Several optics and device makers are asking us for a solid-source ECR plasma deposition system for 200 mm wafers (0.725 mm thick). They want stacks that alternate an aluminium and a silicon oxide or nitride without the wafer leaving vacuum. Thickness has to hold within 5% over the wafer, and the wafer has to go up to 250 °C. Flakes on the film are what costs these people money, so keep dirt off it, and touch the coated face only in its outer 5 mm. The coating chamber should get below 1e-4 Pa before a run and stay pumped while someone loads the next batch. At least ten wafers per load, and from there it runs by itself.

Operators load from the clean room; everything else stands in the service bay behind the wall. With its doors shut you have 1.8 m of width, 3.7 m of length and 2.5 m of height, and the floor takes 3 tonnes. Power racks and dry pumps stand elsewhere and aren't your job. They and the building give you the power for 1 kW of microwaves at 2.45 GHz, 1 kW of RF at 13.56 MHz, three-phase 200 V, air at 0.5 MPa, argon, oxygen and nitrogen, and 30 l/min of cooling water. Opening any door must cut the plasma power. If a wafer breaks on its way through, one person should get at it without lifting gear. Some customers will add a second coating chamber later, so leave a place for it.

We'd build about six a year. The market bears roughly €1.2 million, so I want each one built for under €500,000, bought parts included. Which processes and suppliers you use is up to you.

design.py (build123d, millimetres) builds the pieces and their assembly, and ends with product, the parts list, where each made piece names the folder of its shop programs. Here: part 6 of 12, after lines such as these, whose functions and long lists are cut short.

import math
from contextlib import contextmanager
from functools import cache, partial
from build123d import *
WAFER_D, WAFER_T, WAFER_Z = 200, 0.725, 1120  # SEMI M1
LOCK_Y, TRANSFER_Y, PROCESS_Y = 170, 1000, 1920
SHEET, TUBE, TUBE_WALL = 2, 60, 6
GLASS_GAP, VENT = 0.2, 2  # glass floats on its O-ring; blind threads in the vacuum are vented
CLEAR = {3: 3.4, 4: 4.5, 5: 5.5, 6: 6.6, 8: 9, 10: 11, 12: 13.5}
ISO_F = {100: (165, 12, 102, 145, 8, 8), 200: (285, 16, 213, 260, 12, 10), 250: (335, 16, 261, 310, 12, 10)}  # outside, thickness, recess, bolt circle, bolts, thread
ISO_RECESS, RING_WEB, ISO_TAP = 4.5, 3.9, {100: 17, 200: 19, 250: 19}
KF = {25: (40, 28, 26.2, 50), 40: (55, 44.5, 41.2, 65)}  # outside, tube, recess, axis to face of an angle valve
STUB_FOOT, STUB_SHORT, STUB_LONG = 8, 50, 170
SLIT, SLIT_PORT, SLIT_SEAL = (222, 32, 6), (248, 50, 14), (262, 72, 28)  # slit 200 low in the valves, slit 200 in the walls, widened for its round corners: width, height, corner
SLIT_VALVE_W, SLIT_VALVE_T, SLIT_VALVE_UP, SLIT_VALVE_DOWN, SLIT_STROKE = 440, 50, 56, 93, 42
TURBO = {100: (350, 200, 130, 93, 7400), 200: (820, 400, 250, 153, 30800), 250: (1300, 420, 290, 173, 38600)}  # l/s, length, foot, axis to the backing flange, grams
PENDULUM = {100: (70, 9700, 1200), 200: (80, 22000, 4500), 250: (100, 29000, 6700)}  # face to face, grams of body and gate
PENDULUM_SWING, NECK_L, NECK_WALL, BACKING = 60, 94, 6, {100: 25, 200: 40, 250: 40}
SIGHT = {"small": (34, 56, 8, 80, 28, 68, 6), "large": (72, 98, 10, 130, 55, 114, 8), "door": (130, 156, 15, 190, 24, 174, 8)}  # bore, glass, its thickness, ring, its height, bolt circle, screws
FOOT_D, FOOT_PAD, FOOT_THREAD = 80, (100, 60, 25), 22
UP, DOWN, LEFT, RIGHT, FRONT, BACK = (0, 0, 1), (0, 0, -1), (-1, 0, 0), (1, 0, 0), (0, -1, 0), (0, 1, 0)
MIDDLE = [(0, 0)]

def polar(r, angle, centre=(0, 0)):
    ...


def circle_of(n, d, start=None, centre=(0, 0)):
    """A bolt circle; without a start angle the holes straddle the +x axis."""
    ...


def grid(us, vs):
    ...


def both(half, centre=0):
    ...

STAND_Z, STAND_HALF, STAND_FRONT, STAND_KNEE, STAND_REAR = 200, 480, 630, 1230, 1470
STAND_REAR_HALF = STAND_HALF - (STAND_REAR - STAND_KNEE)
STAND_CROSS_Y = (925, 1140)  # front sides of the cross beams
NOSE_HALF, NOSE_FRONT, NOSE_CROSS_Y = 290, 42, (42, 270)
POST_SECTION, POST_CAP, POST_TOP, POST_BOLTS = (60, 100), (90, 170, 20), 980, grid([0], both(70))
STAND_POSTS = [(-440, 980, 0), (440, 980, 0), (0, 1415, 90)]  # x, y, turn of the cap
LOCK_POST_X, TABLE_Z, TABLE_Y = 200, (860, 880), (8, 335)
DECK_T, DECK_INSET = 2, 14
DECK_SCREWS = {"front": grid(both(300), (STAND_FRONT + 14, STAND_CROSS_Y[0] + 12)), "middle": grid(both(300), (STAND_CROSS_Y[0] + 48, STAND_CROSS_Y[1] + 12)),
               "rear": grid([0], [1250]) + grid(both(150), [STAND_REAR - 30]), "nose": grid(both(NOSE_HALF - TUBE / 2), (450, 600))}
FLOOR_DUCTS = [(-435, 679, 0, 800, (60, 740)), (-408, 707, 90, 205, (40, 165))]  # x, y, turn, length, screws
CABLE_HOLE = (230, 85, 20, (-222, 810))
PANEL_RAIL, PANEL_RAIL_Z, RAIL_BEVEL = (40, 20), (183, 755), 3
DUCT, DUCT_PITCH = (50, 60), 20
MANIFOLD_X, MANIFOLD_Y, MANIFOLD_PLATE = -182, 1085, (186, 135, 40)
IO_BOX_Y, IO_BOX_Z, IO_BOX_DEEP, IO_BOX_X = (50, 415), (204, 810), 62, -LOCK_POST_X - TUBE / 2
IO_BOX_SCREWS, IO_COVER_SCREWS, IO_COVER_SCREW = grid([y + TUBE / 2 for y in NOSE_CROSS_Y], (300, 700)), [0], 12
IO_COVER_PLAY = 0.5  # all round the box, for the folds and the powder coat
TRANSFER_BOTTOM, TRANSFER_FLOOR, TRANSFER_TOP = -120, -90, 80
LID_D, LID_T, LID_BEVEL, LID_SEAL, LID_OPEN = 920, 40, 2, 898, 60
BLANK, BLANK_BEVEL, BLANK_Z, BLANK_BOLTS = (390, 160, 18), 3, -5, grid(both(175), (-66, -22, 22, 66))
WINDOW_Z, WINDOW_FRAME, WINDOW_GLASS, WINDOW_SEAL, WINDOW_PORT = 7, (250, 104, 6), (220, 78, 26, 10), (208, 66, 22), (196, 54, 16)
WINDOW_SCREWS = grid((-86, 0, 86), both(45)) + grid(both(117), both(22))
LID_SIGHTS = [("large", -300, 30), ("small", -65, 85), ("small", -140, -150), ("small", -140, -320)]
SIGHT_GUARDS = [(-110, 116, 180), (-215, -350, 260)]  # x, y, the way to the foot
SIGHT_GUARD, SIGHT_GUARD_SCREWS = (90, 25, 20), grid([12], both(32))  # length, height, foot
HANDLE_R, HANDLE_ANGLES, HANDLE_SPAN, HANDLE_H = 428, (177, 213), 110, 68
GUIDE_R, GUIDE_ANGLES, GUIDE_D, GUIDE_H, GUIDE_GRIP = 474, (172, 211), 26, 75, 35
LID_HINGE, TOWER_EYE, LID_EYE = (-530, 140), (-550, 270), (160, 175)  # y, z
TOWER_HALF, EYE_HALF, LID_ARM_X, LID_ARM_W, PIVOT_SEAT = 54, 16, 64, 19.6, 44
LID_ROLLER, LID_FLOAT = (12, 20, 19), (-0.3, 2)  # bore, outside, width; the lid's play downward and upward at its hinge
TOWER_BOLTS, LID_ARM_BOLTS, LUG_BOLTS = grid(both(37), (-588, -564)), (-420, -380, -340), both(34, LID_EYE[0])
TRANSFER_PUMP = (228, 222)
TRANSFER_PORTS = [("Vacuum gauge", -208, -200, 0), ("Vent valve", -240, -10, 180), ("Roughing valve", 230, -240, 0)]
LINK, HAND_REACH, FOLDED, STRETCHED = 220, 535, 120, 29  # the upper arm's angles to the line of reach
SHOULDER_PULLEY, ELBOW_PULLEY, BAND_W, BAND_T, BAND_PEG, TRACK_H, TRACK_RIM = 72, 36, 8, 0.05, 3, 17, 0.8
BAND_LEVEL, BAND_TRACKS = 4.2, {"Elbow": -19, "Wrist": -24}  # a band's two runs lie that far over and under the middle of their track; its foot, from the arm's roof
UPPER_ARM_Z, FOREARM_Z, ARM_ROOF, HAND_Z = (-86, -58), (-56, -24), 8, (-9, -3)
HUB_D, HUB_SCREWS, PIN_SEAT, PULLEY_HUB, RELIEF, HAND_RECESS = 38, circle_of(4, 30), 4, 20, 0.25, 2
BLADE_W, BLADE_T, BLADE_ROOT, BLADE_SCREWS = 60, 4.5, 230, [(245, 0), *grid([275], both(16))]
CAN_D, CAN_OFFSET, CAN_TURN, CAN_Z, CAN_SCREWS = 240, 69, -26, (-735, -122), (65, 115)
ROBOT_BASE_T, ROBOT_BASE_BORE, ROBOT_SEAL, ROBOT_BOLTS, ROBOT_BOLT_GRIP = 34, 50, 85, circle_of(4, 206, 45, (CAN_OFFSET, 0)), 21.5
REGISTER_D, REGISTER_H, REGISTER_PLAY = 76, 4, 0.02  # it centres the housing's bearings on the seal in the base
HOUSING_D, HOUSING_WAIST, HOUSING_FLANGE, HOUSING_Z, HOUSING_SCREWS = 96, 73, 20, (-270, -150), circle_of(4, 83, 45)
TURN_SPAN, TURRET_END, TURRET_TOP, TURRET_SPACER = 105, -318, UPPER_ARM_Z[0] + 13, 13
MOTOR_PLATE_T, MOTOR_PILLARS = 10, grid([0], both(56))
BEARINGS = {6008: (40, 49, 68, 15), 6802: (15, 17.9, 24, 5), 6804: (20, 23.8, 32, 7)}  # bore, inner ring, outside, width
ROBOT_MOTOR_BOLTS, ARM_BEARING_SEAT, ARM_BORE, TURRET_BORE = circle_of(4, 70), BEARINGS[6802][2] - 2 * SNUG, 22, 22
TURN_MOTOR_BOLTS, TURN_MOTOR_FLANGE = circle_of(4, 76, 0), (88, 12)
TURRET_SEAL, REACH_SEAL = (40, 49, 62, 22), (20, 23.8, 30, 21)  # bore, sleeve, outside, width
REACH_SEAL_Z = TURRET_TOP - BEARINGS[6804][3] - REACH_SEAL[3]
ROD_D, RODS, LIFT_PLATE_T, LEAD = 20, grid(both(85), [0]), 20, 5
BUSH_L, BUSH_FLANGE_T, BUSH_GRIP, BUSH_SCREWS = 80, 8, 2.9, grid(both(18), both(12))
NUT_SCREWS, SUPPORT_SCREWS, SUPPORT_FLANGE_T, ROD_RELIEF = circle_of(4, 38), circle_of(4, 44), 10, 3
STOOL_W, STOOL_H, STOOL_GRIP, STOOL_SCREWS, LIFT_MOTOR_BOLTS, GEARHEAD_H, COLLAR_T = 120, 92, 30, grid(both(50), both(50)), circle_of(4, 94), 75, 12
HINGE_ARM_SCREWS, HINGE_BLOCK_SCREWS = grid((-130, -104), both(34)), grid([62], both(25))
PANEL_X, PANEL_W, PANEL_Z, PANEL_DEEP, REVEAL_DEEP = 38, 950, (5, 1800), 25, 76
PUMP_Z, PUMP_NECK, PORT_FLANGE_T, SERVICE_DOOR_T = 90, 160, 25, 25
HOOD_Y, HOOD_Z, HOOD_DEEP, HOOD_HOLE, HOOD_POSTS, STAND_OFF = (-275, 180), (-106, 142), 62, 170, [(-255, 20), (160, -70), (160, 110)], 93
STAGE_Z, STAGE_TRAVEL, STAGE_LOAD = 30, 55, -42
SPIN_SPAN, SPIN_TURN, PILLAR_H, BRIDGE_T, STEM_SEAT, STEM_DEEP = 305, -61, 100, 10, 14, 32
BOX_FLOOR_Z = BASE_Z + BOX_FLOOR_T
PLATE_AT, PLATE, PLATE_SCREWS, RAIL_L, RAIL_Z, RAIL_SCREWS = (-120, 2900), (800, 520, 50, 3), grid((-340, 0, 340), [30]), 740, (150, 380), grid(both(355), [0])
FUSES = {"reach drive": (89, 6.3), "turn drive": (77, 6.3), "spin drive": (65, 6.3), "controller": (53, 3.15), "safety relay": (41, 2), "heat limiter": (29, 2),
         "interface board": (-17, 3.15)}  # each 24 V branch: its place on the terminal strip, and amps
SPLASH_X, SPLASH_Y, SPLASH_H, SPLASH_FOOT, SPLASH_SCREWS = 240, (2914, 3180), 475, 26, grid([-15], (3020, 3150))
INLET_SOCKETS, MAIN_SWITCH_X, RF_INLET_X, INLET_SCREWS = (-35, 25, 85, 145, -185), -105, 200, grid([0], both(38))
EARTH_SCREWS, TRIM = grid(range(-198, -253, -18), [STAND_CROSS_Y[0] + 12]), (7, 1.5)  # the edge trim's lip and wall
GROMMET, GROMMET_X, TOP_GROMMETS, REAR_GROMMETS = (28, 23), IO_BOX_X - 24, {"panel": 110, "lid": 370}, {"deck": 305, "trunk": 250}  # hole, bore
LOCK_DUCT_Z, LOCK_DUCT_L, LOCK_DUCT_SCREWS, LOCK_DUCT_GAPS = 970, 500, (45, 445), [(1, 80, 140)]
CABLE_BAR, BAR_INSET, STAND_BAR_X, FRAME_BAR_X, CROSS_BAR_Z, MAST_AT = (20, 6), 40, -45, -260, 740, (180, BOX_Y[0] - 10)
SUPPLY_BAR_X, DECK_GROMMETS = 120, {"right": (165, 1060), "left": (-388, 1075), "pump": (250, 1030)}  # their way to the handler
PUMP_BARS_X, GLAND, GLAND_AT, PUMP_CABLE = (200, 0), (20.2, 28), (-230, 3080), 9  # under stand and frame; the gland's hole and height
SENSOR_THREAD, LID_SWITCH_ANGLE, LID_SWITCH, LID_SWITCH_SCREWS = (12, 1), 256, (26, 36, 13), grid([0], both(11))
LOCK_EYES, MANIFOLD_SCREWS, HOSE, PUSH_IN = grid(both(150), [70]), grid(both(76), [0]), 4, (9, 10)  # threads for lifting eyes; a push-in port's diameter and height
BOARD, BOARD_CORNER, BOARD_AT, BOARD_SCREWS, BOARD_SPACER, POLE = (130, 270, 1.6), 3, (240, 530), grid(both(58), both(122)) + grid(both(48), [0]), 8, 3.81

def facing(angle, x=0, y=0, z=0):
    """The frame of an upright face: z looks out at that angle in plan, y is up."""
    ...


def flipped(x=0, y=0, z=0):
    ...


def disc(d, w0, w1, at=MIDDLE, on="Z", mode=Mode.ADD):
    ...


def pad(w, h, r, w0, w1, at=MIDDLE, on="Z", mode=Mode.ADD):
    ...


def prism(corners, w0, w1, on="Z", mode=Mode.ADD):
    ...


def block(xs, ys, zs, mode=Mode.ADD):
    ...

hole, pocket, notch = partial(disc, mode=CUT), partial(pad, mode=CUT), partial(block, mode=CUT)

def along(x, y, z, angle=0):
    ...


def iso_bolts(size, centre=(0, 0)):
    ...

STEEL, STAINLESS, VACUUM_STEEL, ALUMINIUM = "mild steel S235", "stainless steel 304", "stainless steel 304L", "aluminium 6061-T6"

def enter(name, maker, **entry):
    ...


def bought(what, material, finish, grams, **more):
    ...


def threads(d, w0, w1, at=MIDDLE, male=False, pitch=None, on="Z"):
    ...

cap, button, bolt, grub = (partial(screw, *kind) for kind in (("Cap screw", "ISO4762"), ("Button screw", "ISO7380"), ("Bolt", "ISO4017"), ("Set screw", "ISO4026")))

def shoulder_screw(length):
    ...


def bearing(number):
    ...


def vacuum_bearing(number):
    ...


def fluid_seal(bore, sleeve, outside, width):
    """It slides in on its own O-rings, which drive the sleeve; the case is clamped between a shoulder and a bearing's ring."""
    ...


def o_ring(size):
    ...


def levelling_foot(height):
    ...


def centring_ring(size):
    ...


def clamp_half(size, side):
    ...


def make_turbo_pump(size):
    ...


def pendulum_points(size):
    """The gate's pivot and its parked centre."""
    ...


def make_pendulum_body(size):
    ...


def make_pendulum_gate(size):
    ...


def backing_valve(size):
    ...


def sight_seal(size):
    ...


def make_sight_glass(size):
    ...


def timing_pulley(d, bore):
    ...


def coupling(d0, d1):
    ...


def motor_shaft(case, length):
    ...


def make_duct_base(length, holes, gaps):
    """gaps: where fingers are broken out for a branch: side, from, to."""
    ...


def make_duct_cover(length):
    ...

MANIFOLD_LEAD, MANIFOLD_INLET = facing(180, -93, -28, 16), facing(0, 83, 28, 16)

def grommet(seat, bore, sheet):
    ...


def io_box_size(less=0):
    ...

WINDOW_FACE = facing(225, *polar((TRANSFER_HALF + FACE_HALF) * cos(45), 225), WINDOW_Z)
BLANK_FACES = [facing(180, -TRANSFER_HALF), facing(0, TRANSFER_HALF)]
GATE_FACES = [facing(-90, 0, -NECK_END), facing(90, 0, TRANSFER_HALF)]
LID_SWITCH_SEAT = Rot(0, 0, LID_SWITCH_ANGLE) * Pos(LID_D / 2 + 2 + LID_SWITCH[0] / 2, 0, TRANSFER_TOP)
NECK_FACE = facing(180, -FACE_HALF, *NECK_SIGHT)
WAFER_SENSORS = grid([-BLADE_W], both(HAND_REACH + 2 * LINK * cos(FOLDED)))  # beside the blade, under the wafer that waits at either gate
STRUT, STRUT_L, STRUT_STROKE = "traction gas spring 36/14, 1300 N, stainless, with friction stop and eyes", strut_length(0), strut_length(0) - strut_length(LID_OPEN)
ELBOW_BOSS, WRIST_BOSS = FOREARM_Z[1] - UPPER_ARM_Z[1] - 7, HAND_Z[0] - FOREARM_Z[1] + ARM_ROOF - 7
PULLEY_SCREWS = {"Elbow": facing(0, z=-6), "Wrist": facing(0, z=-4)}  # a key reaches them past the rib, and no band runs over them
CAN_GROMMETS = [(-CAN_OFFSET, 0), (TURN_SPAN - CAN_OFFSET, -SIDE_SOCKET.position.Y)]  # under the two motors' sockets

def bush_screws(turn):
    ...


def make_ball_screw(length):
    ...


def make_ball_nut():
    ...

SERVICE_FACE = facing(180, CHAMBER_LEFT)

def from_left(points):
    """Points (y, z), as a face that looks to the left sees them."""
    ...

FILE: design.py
@bought("heavy-duty bulkhead socket, modular insert, 500 V 40 A", "aluminium", "grey paint", 190, threads=threads(4, 0, 9, INLET_SCREWS))
def make_rack_socket():
    with BuildPart() as piece:
        pad(43, 93, 5, 0, 29)
        pocket(34, 64, 3, 14, 29)
        hole(4, 0, 9, INLET_SCREWS)
    return piece.part


MAIN_SWITCH = "lockable switch disconnector, 3 poles, 200 V 32 A, with detents"


@bought(MAIN_SWITCH, "PC", "#e8c010 plastic", 260, threads=threads(4, 0, 9, INLET_SCREWS))
def make_main_switch():
    with BuildPart() as piece:
        pad(66, 93, 6, 0, 45)
        hole(8.1, 25, 45)
        hole(4, 0, 9, INLET_SCREWS)
        disc(6, 45, 51, [(-9, 22), (22, -9)])  # the handle's stops
    return piece.part


@bought(MAIN_SWITCH, "PC", "#c02018 plastic", 20)
def make_main_switch_handle():
    with BuildPart() as piece:
        disc(8, 25.1, 46)
        disc(30, 45.1, 52)
        pad(12, 44, 3, 45.1, 66, [(0, 8)])
    return piece.part


@bought(f"top-hat rail 35 x 7.5, EN 60715, {RAIL_L} long", "steel", "zinc steel", 260)
def make_hat_rail():
    with BuildPart() as piece:
        half = [(13.5, 0), (13.5, 6.5), (17.5, 6.5), (17.5, 7.5), (12.5, 7.5), (12.5, 1)]
        prism(half + [(-u, v) for u, v in half[::-1]], *both(RAIL_L / 2), "X")
        hole(CLEAR[4], 0, 1, RAIL_SCREWS)
    return piece.part


def make_rail_unit(wide, high, deep, fused):
    """Its terminals lie on the two shoulders."""
    with BuildPart() as piece:
        block(both(wide / 2), both(high / 2), (4, 0.65 * deep))
        block(both(wide / 2), both(high / 2 - 18), (0.65 * deep, deep))
        if fused:
            pad(5.5, high - 36, 1, deep, deep + 14, [(x, 0) for x, _ in FUSES.values()])
        notch(both(wide / 2), both(17.5), (6.5, 7.5))
        notch(both(wide / 2), both(15), (4, 6.5))
    return piece.part


RAIL_UNITS = [  # for each rail: name, copies, what it is, width, height, depth, grams
    [("Circuit breaker", 2, "circuit breaker, 2 poles, 200 V 10 A, with a 30 mA residual-current trip", 36, 85, 75, 220),
     ("Contactor", 1, "contactor, 3 poles, 200 V 18 A, coil 24 V 5 W", 45, 78, 95, 490),
     ("Heater relay", 1, "solid-state relay 200 V 15 A, input 24 V, with heat sink", 23, 100, 100, 240),
     ("Power supply", 1, "power supply 200 V to 24 V 20 A, fused", 86, 125, 128, 1500),
     ("Lift drive", 2, "speed controller for a 200 V 40 W brake motor", 45, 100, 110, 300),
     ("Terminal strip", 1, "terminal strip, 30 ways, 4 mm2, with earth terminals and seven 24 V fuse terminals: 3 x 6.3 A, 2 x 3.15 A, 2 x 2 A", 186, 56, 48, 390)],
    [("Controller", 1, "programmable controller 24 V 12 W, with digital, analogue and thermocouple modules", 260, 100, 85, 1100),
     ("Safety relay", 1, "safety relay 24 V 3 W, two channels", 23, 100, 115, 190),
     ("Servo drive", 3, "servo drive 24 V 5 A, with safe torque off", 35, 120, 90, 250),
     ("Heat limiter", 1, "thermal cut-out for a type K thermocouple, 24 V 2 W, reset by hand", 23, 100, 100, 160)]]


# ======== Fitting: each call places copies, names their body and joins, and adds a step to the order
PLACES, BODIES, JOINS, STEPS = {}, {"frame": []}, [], [[]]
JOINTS, STOPS, LOOPS, COUPLES, DRIVES, SPRINGS, TOOLS, MATES, FLOWS = [], [], [], [], [], [], [], [], []


def spot(frame, x=0, y=0, z=0):
    return [round(v, 4) for v in (frame * Pos(x, y, z)).position]


def heading(frame, way=UP):
    return [round(v, 6) for v in (frame * Pos(*way)).position - frame.position]


def copy_of(piece, place, body, joins):
    PLACES.setdefault(piece, []).append(place)
    name = f"{piece}-{len(PLACES[piece])}"
    BODIES.setdefault(body, []).append(name)
    for kind, others in joins.items():
        JOINS.extend([name, other, kind] for other in ([others] if isinstance(others, str) else others))
    return name


def step(names, frame, way, far, then=()):
    """then: further straight moves outward, in the machine's axes."""
    way = heading(frame, way)
    route = {"path": [[far * v for v in way], *then]} if then else {"from": way, "travel": far}
    STEPS[-1].append({"put": names, **(route if STEPS[-1] else {})})


def put(piece, place, way=UP, far=150, body="frame", how=None, then=(), **joins):
    """One copy, or one at each of a list of places. It comes from way, in its own axes."""
    places = place if isinstance(place, list) else [place]
    names = [copy_of(piece, p, body, joins) for p in places]
    if how:
        STEPS[-1].append({"put": names, **how})
    else:
        step(names, places[0], way, far, then)
    return names if isinstance(place, list) else names[0]


def put_unit(pieces, place, bodies, way=UP, far=150, seats=()):
    """The parts of one bought unit, each on its body; seats are the copies into or onto which they are pressed."""
    names = [copy_of(piece, place, body, {}) for piece, body in zip(pieces, bodies)]
    JOINS.extend([name, seat, "press"] for name, seat in zip(names, seats) if seat)
    step(names, place, way, far)
    return names


def fasten(piece, frame, points, z, body="frame", singly=False, far=None, then=()):
    """Screws or nuts that bear on the level z of the frame; singly where each is brought in by a step of its own.
    Those on moving bodies, motors and pumps are locked: with threadlocker in air, with a polyimide patch in the vacuum."""
    far = far or (int(piece.rpartition("x")[2]) + 2 + 15 * piece.startswith("Shoulder") if "x" in piece else 12)
    places = [frame * Pos(x, y, z) for x, y in points]
    return [put(piece, place, far=far, body=body, then=then) for place in places] if singly else put(piece, places, far=far, body=body, then=then)


def under(points):
    """The same points, as a flipped frame sees them."""
    return [(x, -y) for x, y in points]


@contextmanager
def aside(name, frame=Location(), way=UP, far=600, then=()):
    """A group that is built on the bench and then fitted as one."""
    STEPS.append([])
    yield
    steps = STEPS.pop()
    STEPS[-1].append({"group": name, "steps": steps})
    step([f"@{name}"], frame, way, far, then)


def joint(name, kind, on, frame, span=None, moves=None, way=UP, **more):
    JOINTS.append({"name": name, "type": kind, "on": on, "moves": moves or name, "at": spot(frame), "axis": heading(frame, way), **({"range": list(span)} if span else {}), **more})


def stop(name, at, *between):
    STOPS.append({"joint": name, "at": at, "between": list(between)})


def drive(name, by, rated, peak, speed, brake=False):
    DRIVES.append({"joint": name, "by": by, "rated": rated, "peak": peak, "speed": speed, "brake": brake})


def fit_feet(points, pad_z):
    return put(levelling_foot(pad_z + FOOT_THREAD), [Pos(x, y, 0) for x, y in points], DOWN, 60)


def fit_sight(size, frame, body="frame"):
    _, glass, thick, _, high, pcd, n = SIGHT[size]
    put(o_ring(sight_seal(size)), frame, far=20, body=body)
    pane = enter(f"Sight glass {glass}", partial(make_sight_glass, size), bought=f"sight glass {glass} x {thick}, borosilicate", material="glass",
                 finish="clear", grams=round(glass * glass * thick / 570))
    put(pane, frame * Pos(0, 0, GLASS_GAP), far=30, body=body)
    put(f"{size.capitalize()} sight ring", frame, far=40, body=body)
    fasten(cap(5, 5 * round((high + 9) / 5)), frame, circle_of(n, pcd), high, body)


def fit_on_kf(piece, face, stub, size=25):
    """A unit on the KF face that looks along the frame's z."""
    middle = face * Pos(0, 0, RING_WEB / 2)
    put(centring_ring(size), middle, far=10)
    unit = put(piece, face * Pos(0, 0, RING_WEB), far=20)
    for side in (1, -1):
        put(clamp_half(size, side), middle, (0, side, 0), size + 10, clamp=[stub, unit])
    return unit


def fit_port(piece, frame, stub, length=STUB_SHORT):
    unit = fit_on_kf(piece, frame * Pos(0, 0, length), stub)
    if piece == "Roughing valve":
        MATES.append([unit, "KF25 flange", spot(frame, KF[25][3], 0, length + RING_WEB + KF[25][3]), heading(frame, RIGHT)])  # to the dry pump


def fit_pump(name, size, neck, frame, turn):
    """Pendulum valve, turbo pump and backing valve on the neck's ISO-F face, which looks along the frame's z."""
    (_, flange, _, _, _, d), (thick, body_grams, gate_grams), points = ISO_F[size], PENDULUM[size], iso_bolts(size)
    screws, speed = bolt(d, 30 if d == 8 else 35), TURBO[size][0]
    MATES.append([neck, f"ISO-F{size} flange", spot(frame), heading(frame)])
    put(centring_ring(size), frame * Pos(0, 0, RING_WEB / 2), far=20)
    what, seat = f"pendulum gate valve ISO-F{size} with air actuator and two end switches, 24 V 1 A", frame * Pos(0, 0, RING_WEB)
    valve = put_unit((enter(f"Pump valve body {size}", partial(make_pendulum_body, size), bought=what, material=STAINLESS, finish="stainless",
                            grams=body_grams, threads=threads(d, 0, ISO_TAP[size], points) + threads(d, thick, thick - ISO_TAP[size], points)),
                      enter(f"Pump valve gate {size}", partial(make_pendulum_gate, size), bought=what, material=STAINLESS, finish="stainless", grams=gate_grams)), seat, ("frame", name), far=30)
    fasten(screws, frame * flipped(), points, flange, singly=True)
    put(centring_ring(size), seat * Pos(0, 0, thick + RING_WEB / 2), far=20)
    inlet = seat * Pos(0, 0, thick + RING_WEB) * Rot(0, 0, turn)
    pump = put(enter(f"Turbo pump {speed}", partial(make_turbo_pump, size), bought=f"turbomolecular pump ISO-F{size}, {speed} l/s, convection-cooled",
                     material=STAINLESS, finish="stainless", grams=TURBO[size][4]), inlet, far=30)
    fasten(screws, inlet, points, flange, singly=True)
    joint(name, "hinge", "frame", seat * Pos(*pendulum_points(size)[0], thick / 2), (0, PENDULUM_SWING), way=DOWN)
    drive(name, valve, size / 8, size / 6, 20)
    kf, exhaust = BACKING[size], inlet * facing(0, TURBO[size][3] + 15, 0, 0.7 * TURBO[size][1]) * Rot(0, 0, 90)
    MATES.append([fit_on_kf(backing_valve(kf), exhaust, pump, kf), f"KF{kf} flange", spot(exhaust, KF[kf][3], 0, KF[kf][3]), heading(exhaust, RIGHT)])  # to the dry pump
    return pump


def fit_slit_valve(name, face):
    put(o_ring(SLIT_SEAL), face, far=20)
    valve = put_unit(("Slit valve body", "Slit valve gate"), face, ("frame", name), far=8)
    joint(name, "slide", "frame", face * Pos(0, 0, SLIT_VALVE_T / 2), (0, SLIT_STROKE), way=FRONT)
    for end in (0, SLIT_STROKE):
        stop(name, end, *valve)
    drive(name, valve, 400, 600, SLIT_STROKE)


DUCT_COVERS = []


def fit_duct(frame, length, holes, gaps=(), then=()):
    """Its cover goes on after the wiring."""
    what = dict(bought=f"slotted wiring duct {DUCT[0]} x {DUCT[1]} with cover, {length} long", material="PVC", finish="#8d979e plastic")
    put(enter(f"Duct {length}", partial(make_duct_base, length, holes, gaps), grams=round(0.4 * length), **what), frame, far=30)
    fasten(button(4, 8), frame, grid(holes, [0]), 2)
    DUCT_COVERS.append((enter(f"Duct cover {length}", partial(make_duct_cover, length), grams=round(0.17 * length), **what), frame, then))


IO_BOX, BOARD_SEAT = facing(0, IO_BOX_X, sum(IO_BOX_Y) / 2, sum(IO_BOX_Z) / 2), facing(180, IO_BOX_X - SHEET - BOARD_SPACER, *BOARD_AT)

def fit_stand():
    top, pad_z = STAND_Z, STAND_Z - TUBE - FOOT_PAD[2]
    front = put("Stand front beam", along(-STAND_HALF, STAND_FRONT, top))
    right = put("Stand side beam", along(STAND_HALF, STAND_FRONT, top, 90), weld=front)
    left = put("Stand side beam", along(-STAND_HALF, STAND_FRONT, top - TUBE, 90) * flipped(), DOWN, weld=front)
    corners = [put("Stand corner beam", along(STAND_HALF, STAND_KNEE, top, 135), weld=right), put("Stand corner beam", along(-STAND_REAR_HALF, STAND_REAR, top, 225), weld=left)]
    rear = put("Stand rear beam", along(STAND_REAR_HALF, STAND_REAR, top, 180), weld=corners)
    cross = put("Stand cross beam", [along(TUBE - STAND_HALF, y, top) for y in STAND_CROSS_Y], weld=[left, right])
    spine = put("Stand spine", along(TUBE / 2, STAND_CROSS_Y[1] + TUBE, top, 90), weld=[cross[1], rear])
    rails = put("Nose rail", [along(x, NOSE_FRONT, top, 90) for x in (TUBE - NOSE_HALF, NOSE_HALF)], weld=front)
    noses = put("Nose cross beam", [along(TUBE - NOSE_HALF, y, top) for y in NOSE_CROSS_Y], weld=rails)
    feet = []
    for carrier, half, y in ((cross[0], 350, STAND_CROSS_Y[0]), (cross[1], 350, STAND_CROSS_Y[1]), (noses[0], 170, NOSE_CROSS_Y[0])):
        feet += grid(both(half), [y + TUBE / 2])
        put("Foot pad", [Pos(x, y, pad_z) for x, y in feet[-2:]], DOWN, 40, weld=carrier)
    put("Foot pad", [Pos(x, STAND_FRONT + TUBE / 2, pad_z) for x in both(STAND_HALF - FOOT_PAD[0] / 2)], DOWN, 40, weld=front)  # for the transport castors
    for (x, y, turn), carriers in zip(STAND_POSTS, (left, right, [rear, spine])):
        column = put("Stand post", Pos(x, y, top), weld=carriers)
        put("Post cap", along(x, y, POST_TOP, turn), weld=column)
    legs = [put("Lock post", Pos(x, y + TUBE / 2, top), weld=carrier) for y, carrier in zip(NOSE_CROSS_Y, noses) for x in both(LOCK_POST_X)]
    put("Lock table", Pos(0, LOCK_Y, TABLE_Z[0]), weld=legs)
    for z, carriers in zip(PANEL_RAIL_Z, (noses[0], legs[:2])):
        put("Panel rail", Pos(PANEL_X, SHEET, z), FRONT, weld=carriers)
    put("Short cable bar", [Pos(x, NOSE_CROSS_Y[1] + BAR_INSET, top - TUBE) for x in (STAND_BAR_X, SUPPLY_BAR_X, PUMP_BARS_X[0])], DOWN, 40, weld=[noses[1], front, *cross, rear])
    fit_feet(feet, pad_z)
    for (name, points), past_posts in zip(DECK_SCREWS.items(), (-100, 100, -110, 20)):
        put(f"{name.capitalize()} deck", Pos(0, TRANSFER_Y, top), far=30, then=[(0, past_posts, 0), (1000, 0, 0)])
        fasten(button(4, 8), Location(), points, top + DECK_T)
    put("Edge trim", Pos(*CABLE_HOLE[3], top), far=20, snap="Front deck-1")
    put(grommet(*GROMMET, DECK_T), [Pos(*at, top) for at in DECK_GROMMETS.values()], far=20, snap="Middle deck-1")
    fasten(button(5, 10), Location(), EARTH_SCREWS, top + DECK_T)
    for (x, y, turn, length, holes), gaps in zip(FLOOR_DUCTS, ([(1, 4, 60), (-1, 280, 340), (1, 440, 520), (-1, 600, 660)], [])):
        fit_duct(along(x, y, top + DECK_T, turn), length, holes, gaps)
    for (x, y, _), length, gaps in zip(STAND_POSTS[::2], (710, LOCK_DUCT_L), ([(1, 520, 560), (-1, 520, 560)], LOCK_DUCT_GAPS)):
        fit_duct(Pos(x + POST_SECTION[0] / 2, y - 20, top + 65) * Rot(0, -90, 0) * flipped(), length, (45, 445), gaps, [(0, -88, 0), (-700, 0, 0)])
    foot = Pos(MANIFOLD_X, MANIFOLD_Y, top + DECK_T)
    put("Manifold bracket", foot)
    fasten(button(4, 8), foot, grid(both(70), [25]), SHEET)
    face = foot * facing(-90, z=75)
    put("Air manifold", face, far=50)
    fasten(cap(4, 12), face, MANIFOLD_SCREWS, 8)
    put("Air regulator", face * MANIFOLD_INLET * Rot(0, 0, -90), far=20)
    with aside("terminal box", way=LEFT, far=150):
        box = put("Terminal box", IO_BOX)
        put("Board standoff", [BOARD_SEAT * Pos(*p, -BOARD_SPACER - SHEET) for p in BOARD_SCREWS], DOWN, 20, press=box)
        put("Interface board", BOARD_SEAT, far=80)
        fasten(cap(3, 8), BOARD_SEAT, BOARD_SCREWS, BOARD[2])
        put(grommet(*GROMMET, SHEET), [Pos(GROMMET_X, y, IO_BOX_Z[1] - 2 * SHEET) for y in TOP_GROMMETS.values()], far=20, snap=box)
        put(grommet(*GROMMET, SHEET), [facing(90, GROMMET_X, IO_BOX_Y[1] - 2 * SHEET, z) for z in REAR_GROMMETS.values()], far=20, snap=box)
    fasten(button(6, 8), facing(180, IO_BOX_X), [(-y, z) for y, z in IO_BOX_SCREWS], SHEET)


def fit_covers():
    """What is closed when the wiring is in."""
    for cover, frame, then in DUCT_COVERS:
        put(cover, frame, far=12, then=then)
    put("Splash wall", Pos(SPLASH_X, SPLASH_Y[0], BOX_FLOOR_Z), BACK, 300)
    fasten(button(6, 8), Pos(SPLASH_X, 0, BOX_FLOOR_Z), SPLASH_SCREWS, SHEET)
    lid = IO_BOX * Pos(0, 0, -IO_BOX_DEEP) * Rot(0, 180, 0)
    put("Terminal box cover", lid)
    for side in (90, -90):
        fasten(button(4, 8), lid * Pos(0, 0, -IO_COVER_SCREW) * Rot(0, side, 0), grid([0], IO_COVER_SCREWS), io_box_size(-IO_COVER_PLAY)[0][1])
    face, over = PROCESS * SERVICE_FACE, SERVICE_DOOR_T + STAND_OFF + SHEET
    put("Door hood", face * Pos(0, 0, over), body="service door")
    fasten(button(5, 10), face, from_left(HOOD_POSTS), over, "service door")


TRANSFER = Pos(0, TRANSFER_Y, WAFER_Z)
CAN = TRANSFER * Rot(0, 0, CAN_TURN) * Pos(CAN_OFFSET, 0, CAN_Z[1])


def screw_robot_cover(half):
    for angle in CAN_SCREWS:
        fasten(button(4, 10), half * facing(angle, z=TRANSFER_BOTTOM - 20 - CAN_Z[1]), MIDDLE, CAN_D / 2)


def close_robot_cover():
    """The front half goes on when the motors are plugged."""
    half = CAN * Rot(0, 0, 180)
    cover = put("Robot cover", half, BACK, 130, then=[(0, 0, -40), (0, -190, 0), (-800, 0, 0)])
    screw_robot_cover(half)
    return cover


def fit_robot():
    base, seat = TRANSFER * Rot(0, 0, CAN_TURN), TRANSFER * Rot(0, 0, CAN_TURN) * Pos(0, 0, TRANSFER_BOTTOM)
    shoulder, pulleys_z = TRANSFER * Rot(0, 0, 90 + FOLDED), HOUSING_Z[0] - TURRET_SPACER
    with aside("robot spindle", way=DOWN, far=320):
        put("Robot base", seat)
        put_unit(fluid_seal(*TURRET_SEAL), base * Pos(0, 0, HOUSING_Z[1]), ("frame", "turret"), DOWN, 40)
        with aside("robot housing", way=DOWN, far=40):
            housing = put("Robot housing", base * Pos(0, 0, HOUSING_Z[0]))
            for z, way in ((HOUSING_Z[0], DOWN), (HOUSING_Z[1] - 15, UP)):
                put_unit(bearing(6008), base * Pos(0, 0, z), ("frame", "turret"), way, 30, [housing])
        for x, y in HOUSING_SCREWS:  # each comes in sideways, at the housing's waist
            fasten(cap(5, 35), base * flipped(x, y, HOUSING_Z[1] - REGISTER_H), MIDDLE, HOUSING_FLANGE, then=[heading(base, (5 * x, 5 * y, 0))])
        put(o_ring(ROBOT_SEAL), seat, far=20)
        with aside("turn motor", way=DOWN, far=130):
            put("Turn motor plate", base * Pos(0, 0, HOUSING_Z[0]))
            turn_motor = put_unit(("Turn motor", motor_shaft("Turn motor", 42)), base * flipped(TURN_SPAN, 0, HOUSING_Z[0]), ("frame", "turn motor"), DOWN, 60)
            fasten(cap(5, 20), base * flipped(TURN_SPAN, 0, HOUSING_Z[0]), TURN_MOTOR_BOLTS, MOTOR_PLATE_T)
        fasten(cap(5, 14), base * flipped(z=HOUSING_Z[0]), HOUSING_SCREWS, 4.5)
        with aside("turret", far=300):
            turret = put("Turret shaft", base, body="turret")
            ring = put_unit(vacuum_bearing(6802), base * Pos(0, 0, TURRET_END), ("turret", "upper arm"), DOWN, 20, [turret])[1]
            put_unit(fluid_seal(*REACH_SEAL), base * Pos(0, 0, REACH_SEAL_Z), ("turret", "upper arm"), UP, 40)
            put_unit(vacuum_bearing(6804), base * Pos(0, 0, REACH_SEAL_Z + REACH_SEAL[3]), ("turret", "upper arm"), UP, 20, [turret])
            shaft = put("Reach shaft", shoulder, far=300, body="upper arm", press=ring)
        put("Turret spacer", base * Pos(0, 0, pulleys_z), DOWN, 100, "turret")
        wheel = put(timing_pulley(76, 40), base * flipped(z=pulleys_z), UP, 100, "turret", clamp=turret)  # both hubs point down, where a key reaches their screws
        pinion = put(timing_pulley(38, 12), base * flipped(TURN_SPAN, 0, pulleys_z), UP, 100, "turn motor", clamp=turn_motor[1])
        belt = put("Turn belt", base * Pos(0, 0, pulleys_z - 17.5), how={"in_place": "wound"})  # endless: looped over the pulleys with the motor slid in
        put("Bridge pillar", [base * flipped(*p, HOUSING_Z[0] - MOTOR_PLATE_T) for p in MOTOR_PILLARS], far=20)
        face = base * Pos(0, 0, HOUSING_Z[0] - 2 * MOTOR_PLATE_T - PILLAR_H)
        clutch = put(coupling(12, 12), face * Pos(0, 0, 26), DOWN, 40, "upper arm", clamp=shaft)
        put("Reach motor plate", face, DOWN, 30)
        fasten(cap(6, 20), face * flipped(), MOTOR_PILLARS, 0)
        reach_motor = put_unit(("Robot motor", motor_shaft("Robot motor", 40)), face, ("frame", "upper arm"), DOWN, 60)
        JOINS.append([clutch, reach_motor[1], "clamp"])
        fasten(cap(5, 20), face * flipped(), ROBOT_MOTOR_BOLTS, 8, far=120)
    fasten(cap(8, 35), seat * flipped(), ROBOT_BOLTS, ROBOT_BOLT_GRIP, singly=True)
    bottom = CAN * Pos(0, 0, CAN_Z[0] - CAN_Z[1])
    with aside("robot cover", CAN, BACK, 20, [(0, 0, -700)]):
        floor = put("Robot cover floor", bottom, DOWN, weld=put("Robot cover", CAN))
        put(grommet(*GROMMET, SHEET), [bottom * Pos(*at) for at in CAN_GROMMETS], DOWN, 20, snap=floor)
    screw_robot_cover(CAN)

    upper = shoulder * Pos(0, 0, UPPER_ARM_Z[1] - ARM_ROOF)
    elbow = upper * Pos(LINK, 0) * Rot(0, 0, -2 * FOLDED)
    fore = elbow * Pos(0, 0, FOREARM_Z[1] - UPPER_ARM_Z[1])
    wrist = fore * Pos(LINK, 0) * Rot(0, 0, FOLDED)
    hand = wrist * Pos(0, 0, WRIST_BOSS + 7)

    def pivot(name, carrier, frame, boss, bodies):
        ring = put_unit(vacuum_bearing(6802), frame * Pos(0, 0, boss - BEARINGS[6802][3]), bodies, UP, 30, [carrier])[1]
        pin = put(f"{name} pin", frame, far=60, body=bodies[1], press=ring)  # a tube backs that ring, through the boss's open bore
        put_unit(vacuum_bearing(6802), frame, bodies, DOWN, 30, [carrier, pin])  # pushed on both rings at once, with the arm and the pin's head backed
        pulley = put(f"{name} pulley", frame, DOWN, 30, bodies[1])
        fasten(grub(4, 6), frame * PULLEY_SCREWS[name], MIDDLE, PIN_SEAT + 6, bodies[1], far=40, then=[(0, 0, -60)])
        return pulley

    with aside("upper arm", far=200):
        upper_arm = put("Upper arm", upper, body="upper arm")
        elbow_pulley = pivot("Elbow", upper_arm, elbow, ELBOW_BOSS, ("upper arm", "forearm"))
    fasten(cap(4, 10), upper, HUB_SCREWS, 4, "upper arm")
    put("Arm band", upper * Pos(0, 0, BAND_TRACKS["Elbow"] + TRACK_H / 2), body="upper arm", how={"in_place": "wound"})
    with aside("forearm", far=200):
        forearm = put("Forearm", fore, body="forearm")
        wrist_pulley = pivot("Wrist", forearm, wrist, WRIST_BOSS, ("forearm", "hand"))
    fasten(cap(4, 10), fore, HUB_SCREWS, 4, "forearm")
    put("Arm band", fore * Pos(LINK, 0, BAND_TRACKS["Wrist"] + TRACK_H / 2) * Rot(0, 180, 0), body="forearm", how={"in_place": "wound"})
    put("Hand", hand, body="hand")
    fasten(button(4, 10), hand, HUB_SCREWS, HAND_Z[1] - HAND_Z[0], "hand")
    nest = hand * Pos(HAND_REACH, 0, -HAND_Z[0])
    blade = put("Blade", nest, body="hand")
    fasten(cap(4, 12), hand, BLADE_SCREWS, HAND_Z[1] - HAND_Z[0] + BLADE_T, "hand")
    put("Wafer", nest, far=20, body="hand", rests=blade)

    joint("robot turn", "hinge", "frame", base * Pos(0, 0, HOUSING_Z[1]), (-180, 180), "turret")  # the drives end turn and reach, by their absolute encoders
    # Toward the load lock the reach waits for the lock gate and the elevator instead
    joint("robot reach", "hinge", "turret", upper, (0, FOLDED - STRETCHED), "upper arm", DOWN, after={"process gate": SLIT_STROKE, "stage lift": STAGE_LOAD})
    joint("elbow", "hinge", "upper arm", elbow, (0, 2 * (FOLDED - STRETCHED)), "forearm")
    joint("wrist", "hinge", "forearm", wrist, (0, FOLDED - STRETCHED), "hand", DOWN)
    joint("turn motor", "hinge", "frame", base * Pos(TURN_SPAN, 0, HOUSING_Z[0]))
    # Elbow and wrist follow by the two steel bands, which are stated as ratios
    COUPLES.extend([{"follows": "turn motor", "drive": "robot turn", "between": [pinion, wheel], "belt": belt},
                    {"follows": "elbow", "drive": "robot reach", "ratio": SHOULDER_PULLEY / ELBOW_PULLEY, "between": [elbow_pulley, turret]},
                    {"follows": "wrist", "drive": "elbow", "ratio": ELBOW_PULLEY / SHOULDER_PULLEY, "between": [wrist_pulley, upper_arm]}])
    drive("robot turn", turn_motor, 8, 20, 90)
    drive("robot reach", reach_motor, 4, 10, 90)
    DRIVES[-1]["with"] = "robot turn"  # to turn the robot, both motors run
    TOOLS.append({"on": blade, "at": spot(nest), "payload_kg": 0.3})


def fit_transfer_chamber():
    with aside("transfer chamber", far=900):
        chamber = put("Transfer chamber", TRANSFER)
        port = TRANSFER * flipped(*TRANSFER_PUMP, TRANSFER_BOTTOM)
        neck = put("Transfer pump neck", port, weld=chamber)
        seats = {piece: TRANSFER * flipped(x, y, TRANSFER_BOTTOM) * Rot(0, 0, turn) for piece, x, y, turn in TRANSFER_PORTS}
        stubs = put("Long port stub", list(seats.values()), far=30, weld=chamber)
        put("Wafer sensor", [TRANSFER * flipped(*p, TRANSFER_BOTTOM) for p in WAFER_SENSORS], far=50)
        fit_robot()
        fit_pump("transfer pump gate", 200, neck, port * along(0, 0, NECK_L, -90), 90)
        for (piece, seat), stub in zip(seats.items(), stubs):
            fit_port(piece, seat, stub, STUB_LONG)
    for x, y, turn in STAND_POSTS:
        fasten(bolt(10, 35), along(x, y, POST_TOP, turn) * flipped(), POST_BOLTS, 0, singly=True)
    for face in BLANK_FACES:
        put(o_ring(SLIT_SEAL), TRANSFER * face, far=20)
        put("Port blank", TRANSFER * face * Pos(0, BLANK_Z))
        fasten(bolt(12, 40), TRANSFER * face * Pos(0, BLANK_Z), BLANK_BOLTS, BLANK[2])
    sill = TRANSFER * WINDOW_FACE * Pos(0, 0, -WINDOW_GLASS[3])
    put(o_ring(WINDOW_SEAL), sill * Pos(0, 0, -GLASS_GAP), far=30)
    put("Side window", sill, far=30)
    put("Side window frame", TRANSFER * WINDOW_FACE, far=30)
    fasten(cap(5, 14), TRANSFER * WINDOW_FACE, WINDOW_SCREWS, WINDOW_FRAME[2])
    fit_sight("small", TRANSFER * NECK_FACE)
    for name, face in zip(("lock gate", "process gate"), GATE_FACES):
        fit_slit_valve(name, TRANSFER * face)
    MATES.append([chamber, "slit 200", spot(TRANSFER * BLANK_FACES[0]), LEFT])  # for a second process module


def fit_transfer_lid():
    rim, body = TRANSFER * Pos(0, 0, TRANSFER_TOP), "transfer lid"
    top, hinge = rim * Pos(0, 0, LID_T), TRANSFER * Pos(0, *LID_HINGE)
    put(o_ring(LID_SEAL), rim, far=20, rests="Transfer chamber-1")
    guides = [polar(GUIDE_R, a) for a in GUIDE_ANGLES]
    put("Lid guide", [rim * Pos(*p) for p in guides])
    fasten(cap(8, 50), rim, guides, GUIDE_GRIP)
    put("Lid switch", TRANSFER * LID_SWITCH_SEAT)
    fasten(cap(4, 20), TRANSFER * LID_SWITCH_SEAT, LID_SWITCH_SCREWS, LID_SWITCH[2])
    put("Hinge tower", hinge)
    fasten(cap(10, 45), rim, TOWER_BOLTS, 25)
    lid = put("Transfer lid", rim, body=body)
    for side, angle in ((-1, 180), (1, 0)):
        heel = put("Lid arm", hinge * Pos(side * LID_ARM_X, 0), body=body)
        put("Hinge roller", hinge * facing(angle) * Pos(0, 0, LID_ARM_X - LID_ROLLER[2] / 2), far=30)
        fasten(cap(8, 35), top, grid([side * LID_ARM_X], LID_ARM_BOLTS), 22, body)
        fasten(shoulder_screw(30), hinge * facing(angle), MIDDLE, PIVOT_SEAT)
    eyes = TRANSFER * Pos(0, *TOWER_EYE), TRANSFER * Pos(0, *LID_EYE)
    put("Lid lug", eyes[1], body=body)
    fasten(bolt(10, 35), top, grid([0], LUG_BOLTS), 15, body)
    for size, x, y in LID_SIGHTS:
        fit_sight(size, top * Pos(x, y), body)
    for x, y, turn in SIGHT_GUARDS:
        put("Sight guard", top * along(x, y, 0, turn), far=40, body=body)
        fasten(button(4, 10), top * along(x, y, 0, turn), SIGHT_GUARD_SCREWS, SHEET, body)
    for angle in HANDLE_ANGLES:
        frame = top * Rot(0, 0, angle) * Pos(HANDLE_R, 0)
        put("Lid handle", frame, body=body)
        fasten(cap(6, 30), frame, grid([0], both(HANDLE_SPAN / 2)), 18, body)
    slope = math.degrees(math.atan2(LID_EYE[1] - TOWER_EYE[1], LID_EYE[0] - TOWER_EYE[0]))
    for side, angle, name in ((-1, 180, "left spring"), (1, 0, "right spring")):
        frame = eyes[0] * Pos(side * (EYE_HALF + 8), 0) * Rot(slope - 90, 0, 0)
        strut = put_unit(("Gas spring rod", "Gas spring barrel"), frame, (f"{name} rod", f"{name} barrel"), FRONT, 100)
        for eye, owner in zip(eyes, ("frame", body)):
            fasten(shoulder_screw(16), eye * facing(angle), MIDDLE, EYE_HALF, owner)
        joint(f"{name} rod", "hinge", "frame", frame, way=RIGHT)
        joint(f"{name} barrel", "slide", f"{name} rod", frame * Pos(0, 0, STRUT_L / 2), (-STRUT_STROKE - 10, 0))
        LOOPS.append({"between": [f"{name} barrel", body], "at": spot(frame, z=STRUT_L), "axis": RIGHT})
    joint(body, "hinge", "frame", hinge, (0, LID_OPEN), way=RIGHT, holds_by=strut)
    stop(body, 0, lid, "Transfer chamber-1")
    stop(body, LID_OPEN, heel, "Transfer chamber-1")


LOCK = Pos(0, LOCK_Y, WAFER_Z)


def fit_lift(name, prefix, frame, rod_length, level, travel, flange_screws, bush_turn=0, paired=False):
    """Rods, carriage, screw and motor. The carriage is drawn at the motor's end of its travel, at that level; flange_screws fastens the bellows to it.
    Under a far overhung load the bushes are paired, flange to flange."""
    put(f"{prefix} rod", [frame * Pos(*p) for p in RODS], DOWN, 30)
    rod, seat = f"{prefix} rod-2", frame * Pos(0, 0, level)
    far = put("Stop collar", seat * Pos(*RODS[1], BUSH_L - BUSH_FLANGE_T + travel), DOWN, rod_length, clamp=rod)
    what, length = f"ball screw and nut 16 x {LEAD}, thread {level + travel + 60} long, 13.5 kN", level + travel + 60
    with aside(f"{name} carriage", frame, DOWN, level + BUSH_L + 10):
        carriage = put(f"{prefix} carriage", seat, body=name)
        bushes = put("Ball bush", [seat * along(*p, 0, bush_turn) for p in RODS], DOWN, BUSH_L, name)
        if paired:
            bushes = bushes + put("Ball bush", [seat * along(*p, -2 * BUSH_FLANGE_T, bush_turn) * flipped() for p in RODS], far=20, body=name)
        fasten(cap(5, 35 if paired else 14), seat * flipped(), under(bush_screws(bush_turn)), 2 * BUSH_FLANGE_T if paired else BUSH_GRIP, name)
        screw_set = [copy_of(enter(f"{prefix} ball screw", partial(make_ball_screw, length), bought=what, material="bearing steel", finish="bright steel", grams=round(1.6 * length)),
                             frame, f"{name} screw", {}),
                     copy_of(enter(f"{prefix} ball nut", make_ball_nut, bought=what, material="bearing steel", finish="steel", grams=220), seat, name, {})]
        step(screw_set, frame, DOWN, travel + 70)
        fasten(cap(5, 20), seat * flipped(), NUT_SCREWS, 10, name)
    flange_screws()
    near = put("Stop collar", seat * Pos(*RODS[1], -BUSH_FLANGE_T - paired * BUSH_L - COLLAR_T), DOWN, level, clamp=rod)
    plate = put(f"{prefix} plate", frame, DOWN, 80)
    outer = frame * flipped(z=-LIFT_PLATE_T)
    fasten(cap(8, 35), outer, RODS, 0)
    put_unit(("Screw support", "Screw support ring"), frame, ("frame", f"{name} screw"), DOWN, 80, [None, screw_set[0]])
    fasten(cap(4, 20), outer, SUPPORT_SCREWS, SUPPORT_FLANGE_T)
    clutch = put(coupling(12, 12), frame * Pos(0, 0, -88), DOWN, 40, f"{name} screw", clamp=screw_set[0])
    put("Motor stool", outer, far=90)
    fasten(cap(6, 45), outer, STOOL_SCREWS, STOOL_GRIP)
    motor = put_unit(("Lift motor", motor_shaft("Lift motor", 40)), frame * Pos(0, 0, -LIFT_PLATE_T - STOOL_H), ("frame", f"{name} screw"), DOWN, 60)
    JOINS.append([clutch, motor[1], "clamp"])
    fasten(cap(6, 90), outer, LIFT_MOTOR_BOLTS, STOOL_H + GEARHEAD_H)
    sense = heading(frame)[2]  # the joint counts upward
    joint(name, "slide", "frame", seat * Pos(*RODS[0]), sorted((0, sense * travel)), way=(0, 0, sense))
    joint(f"{name} screw", "hinge", "frame", frame, way=(0, 0, -sense))
    COUPLES.append({"follows": f"{name} screw", "drive": name, "ratio": 360 / LEAD, "between": screw_set, "unit": True})
    stop(name, 0, bushes[-1], near)
    stop(name, sense * travel, bushes[1], far)
    drive(name, motor, 1200, 1800, 25, True)  # 1.1 N m at 300 rpm on the screw
    return carriage, plate


def fit_hinges(frames, body):
    """Returns each hinge's arm and block, which stop the open door."""
    pairs = []
    for frame in frames:
        with aside(f"hinge {len(PLACES.get('Hinge block', [])) + 1}", frame, RIGHT, 60):
            fixed = put("Hinge block", frame)
            moving = put("Hinge arm", frame, FRONT, 50, body)
            put("Hinge pin", frame, far=100, press=fixed)
        fasten(cap(8, 50), frame * facing(0), HINGE_BLOCK_SCREWS, -12)
        fasten(cap(6, 30), frame * facing(-90), HINGE_ARM_SCREWS, 6, body)
        pairs.append((moving, fixed))
    return pairs
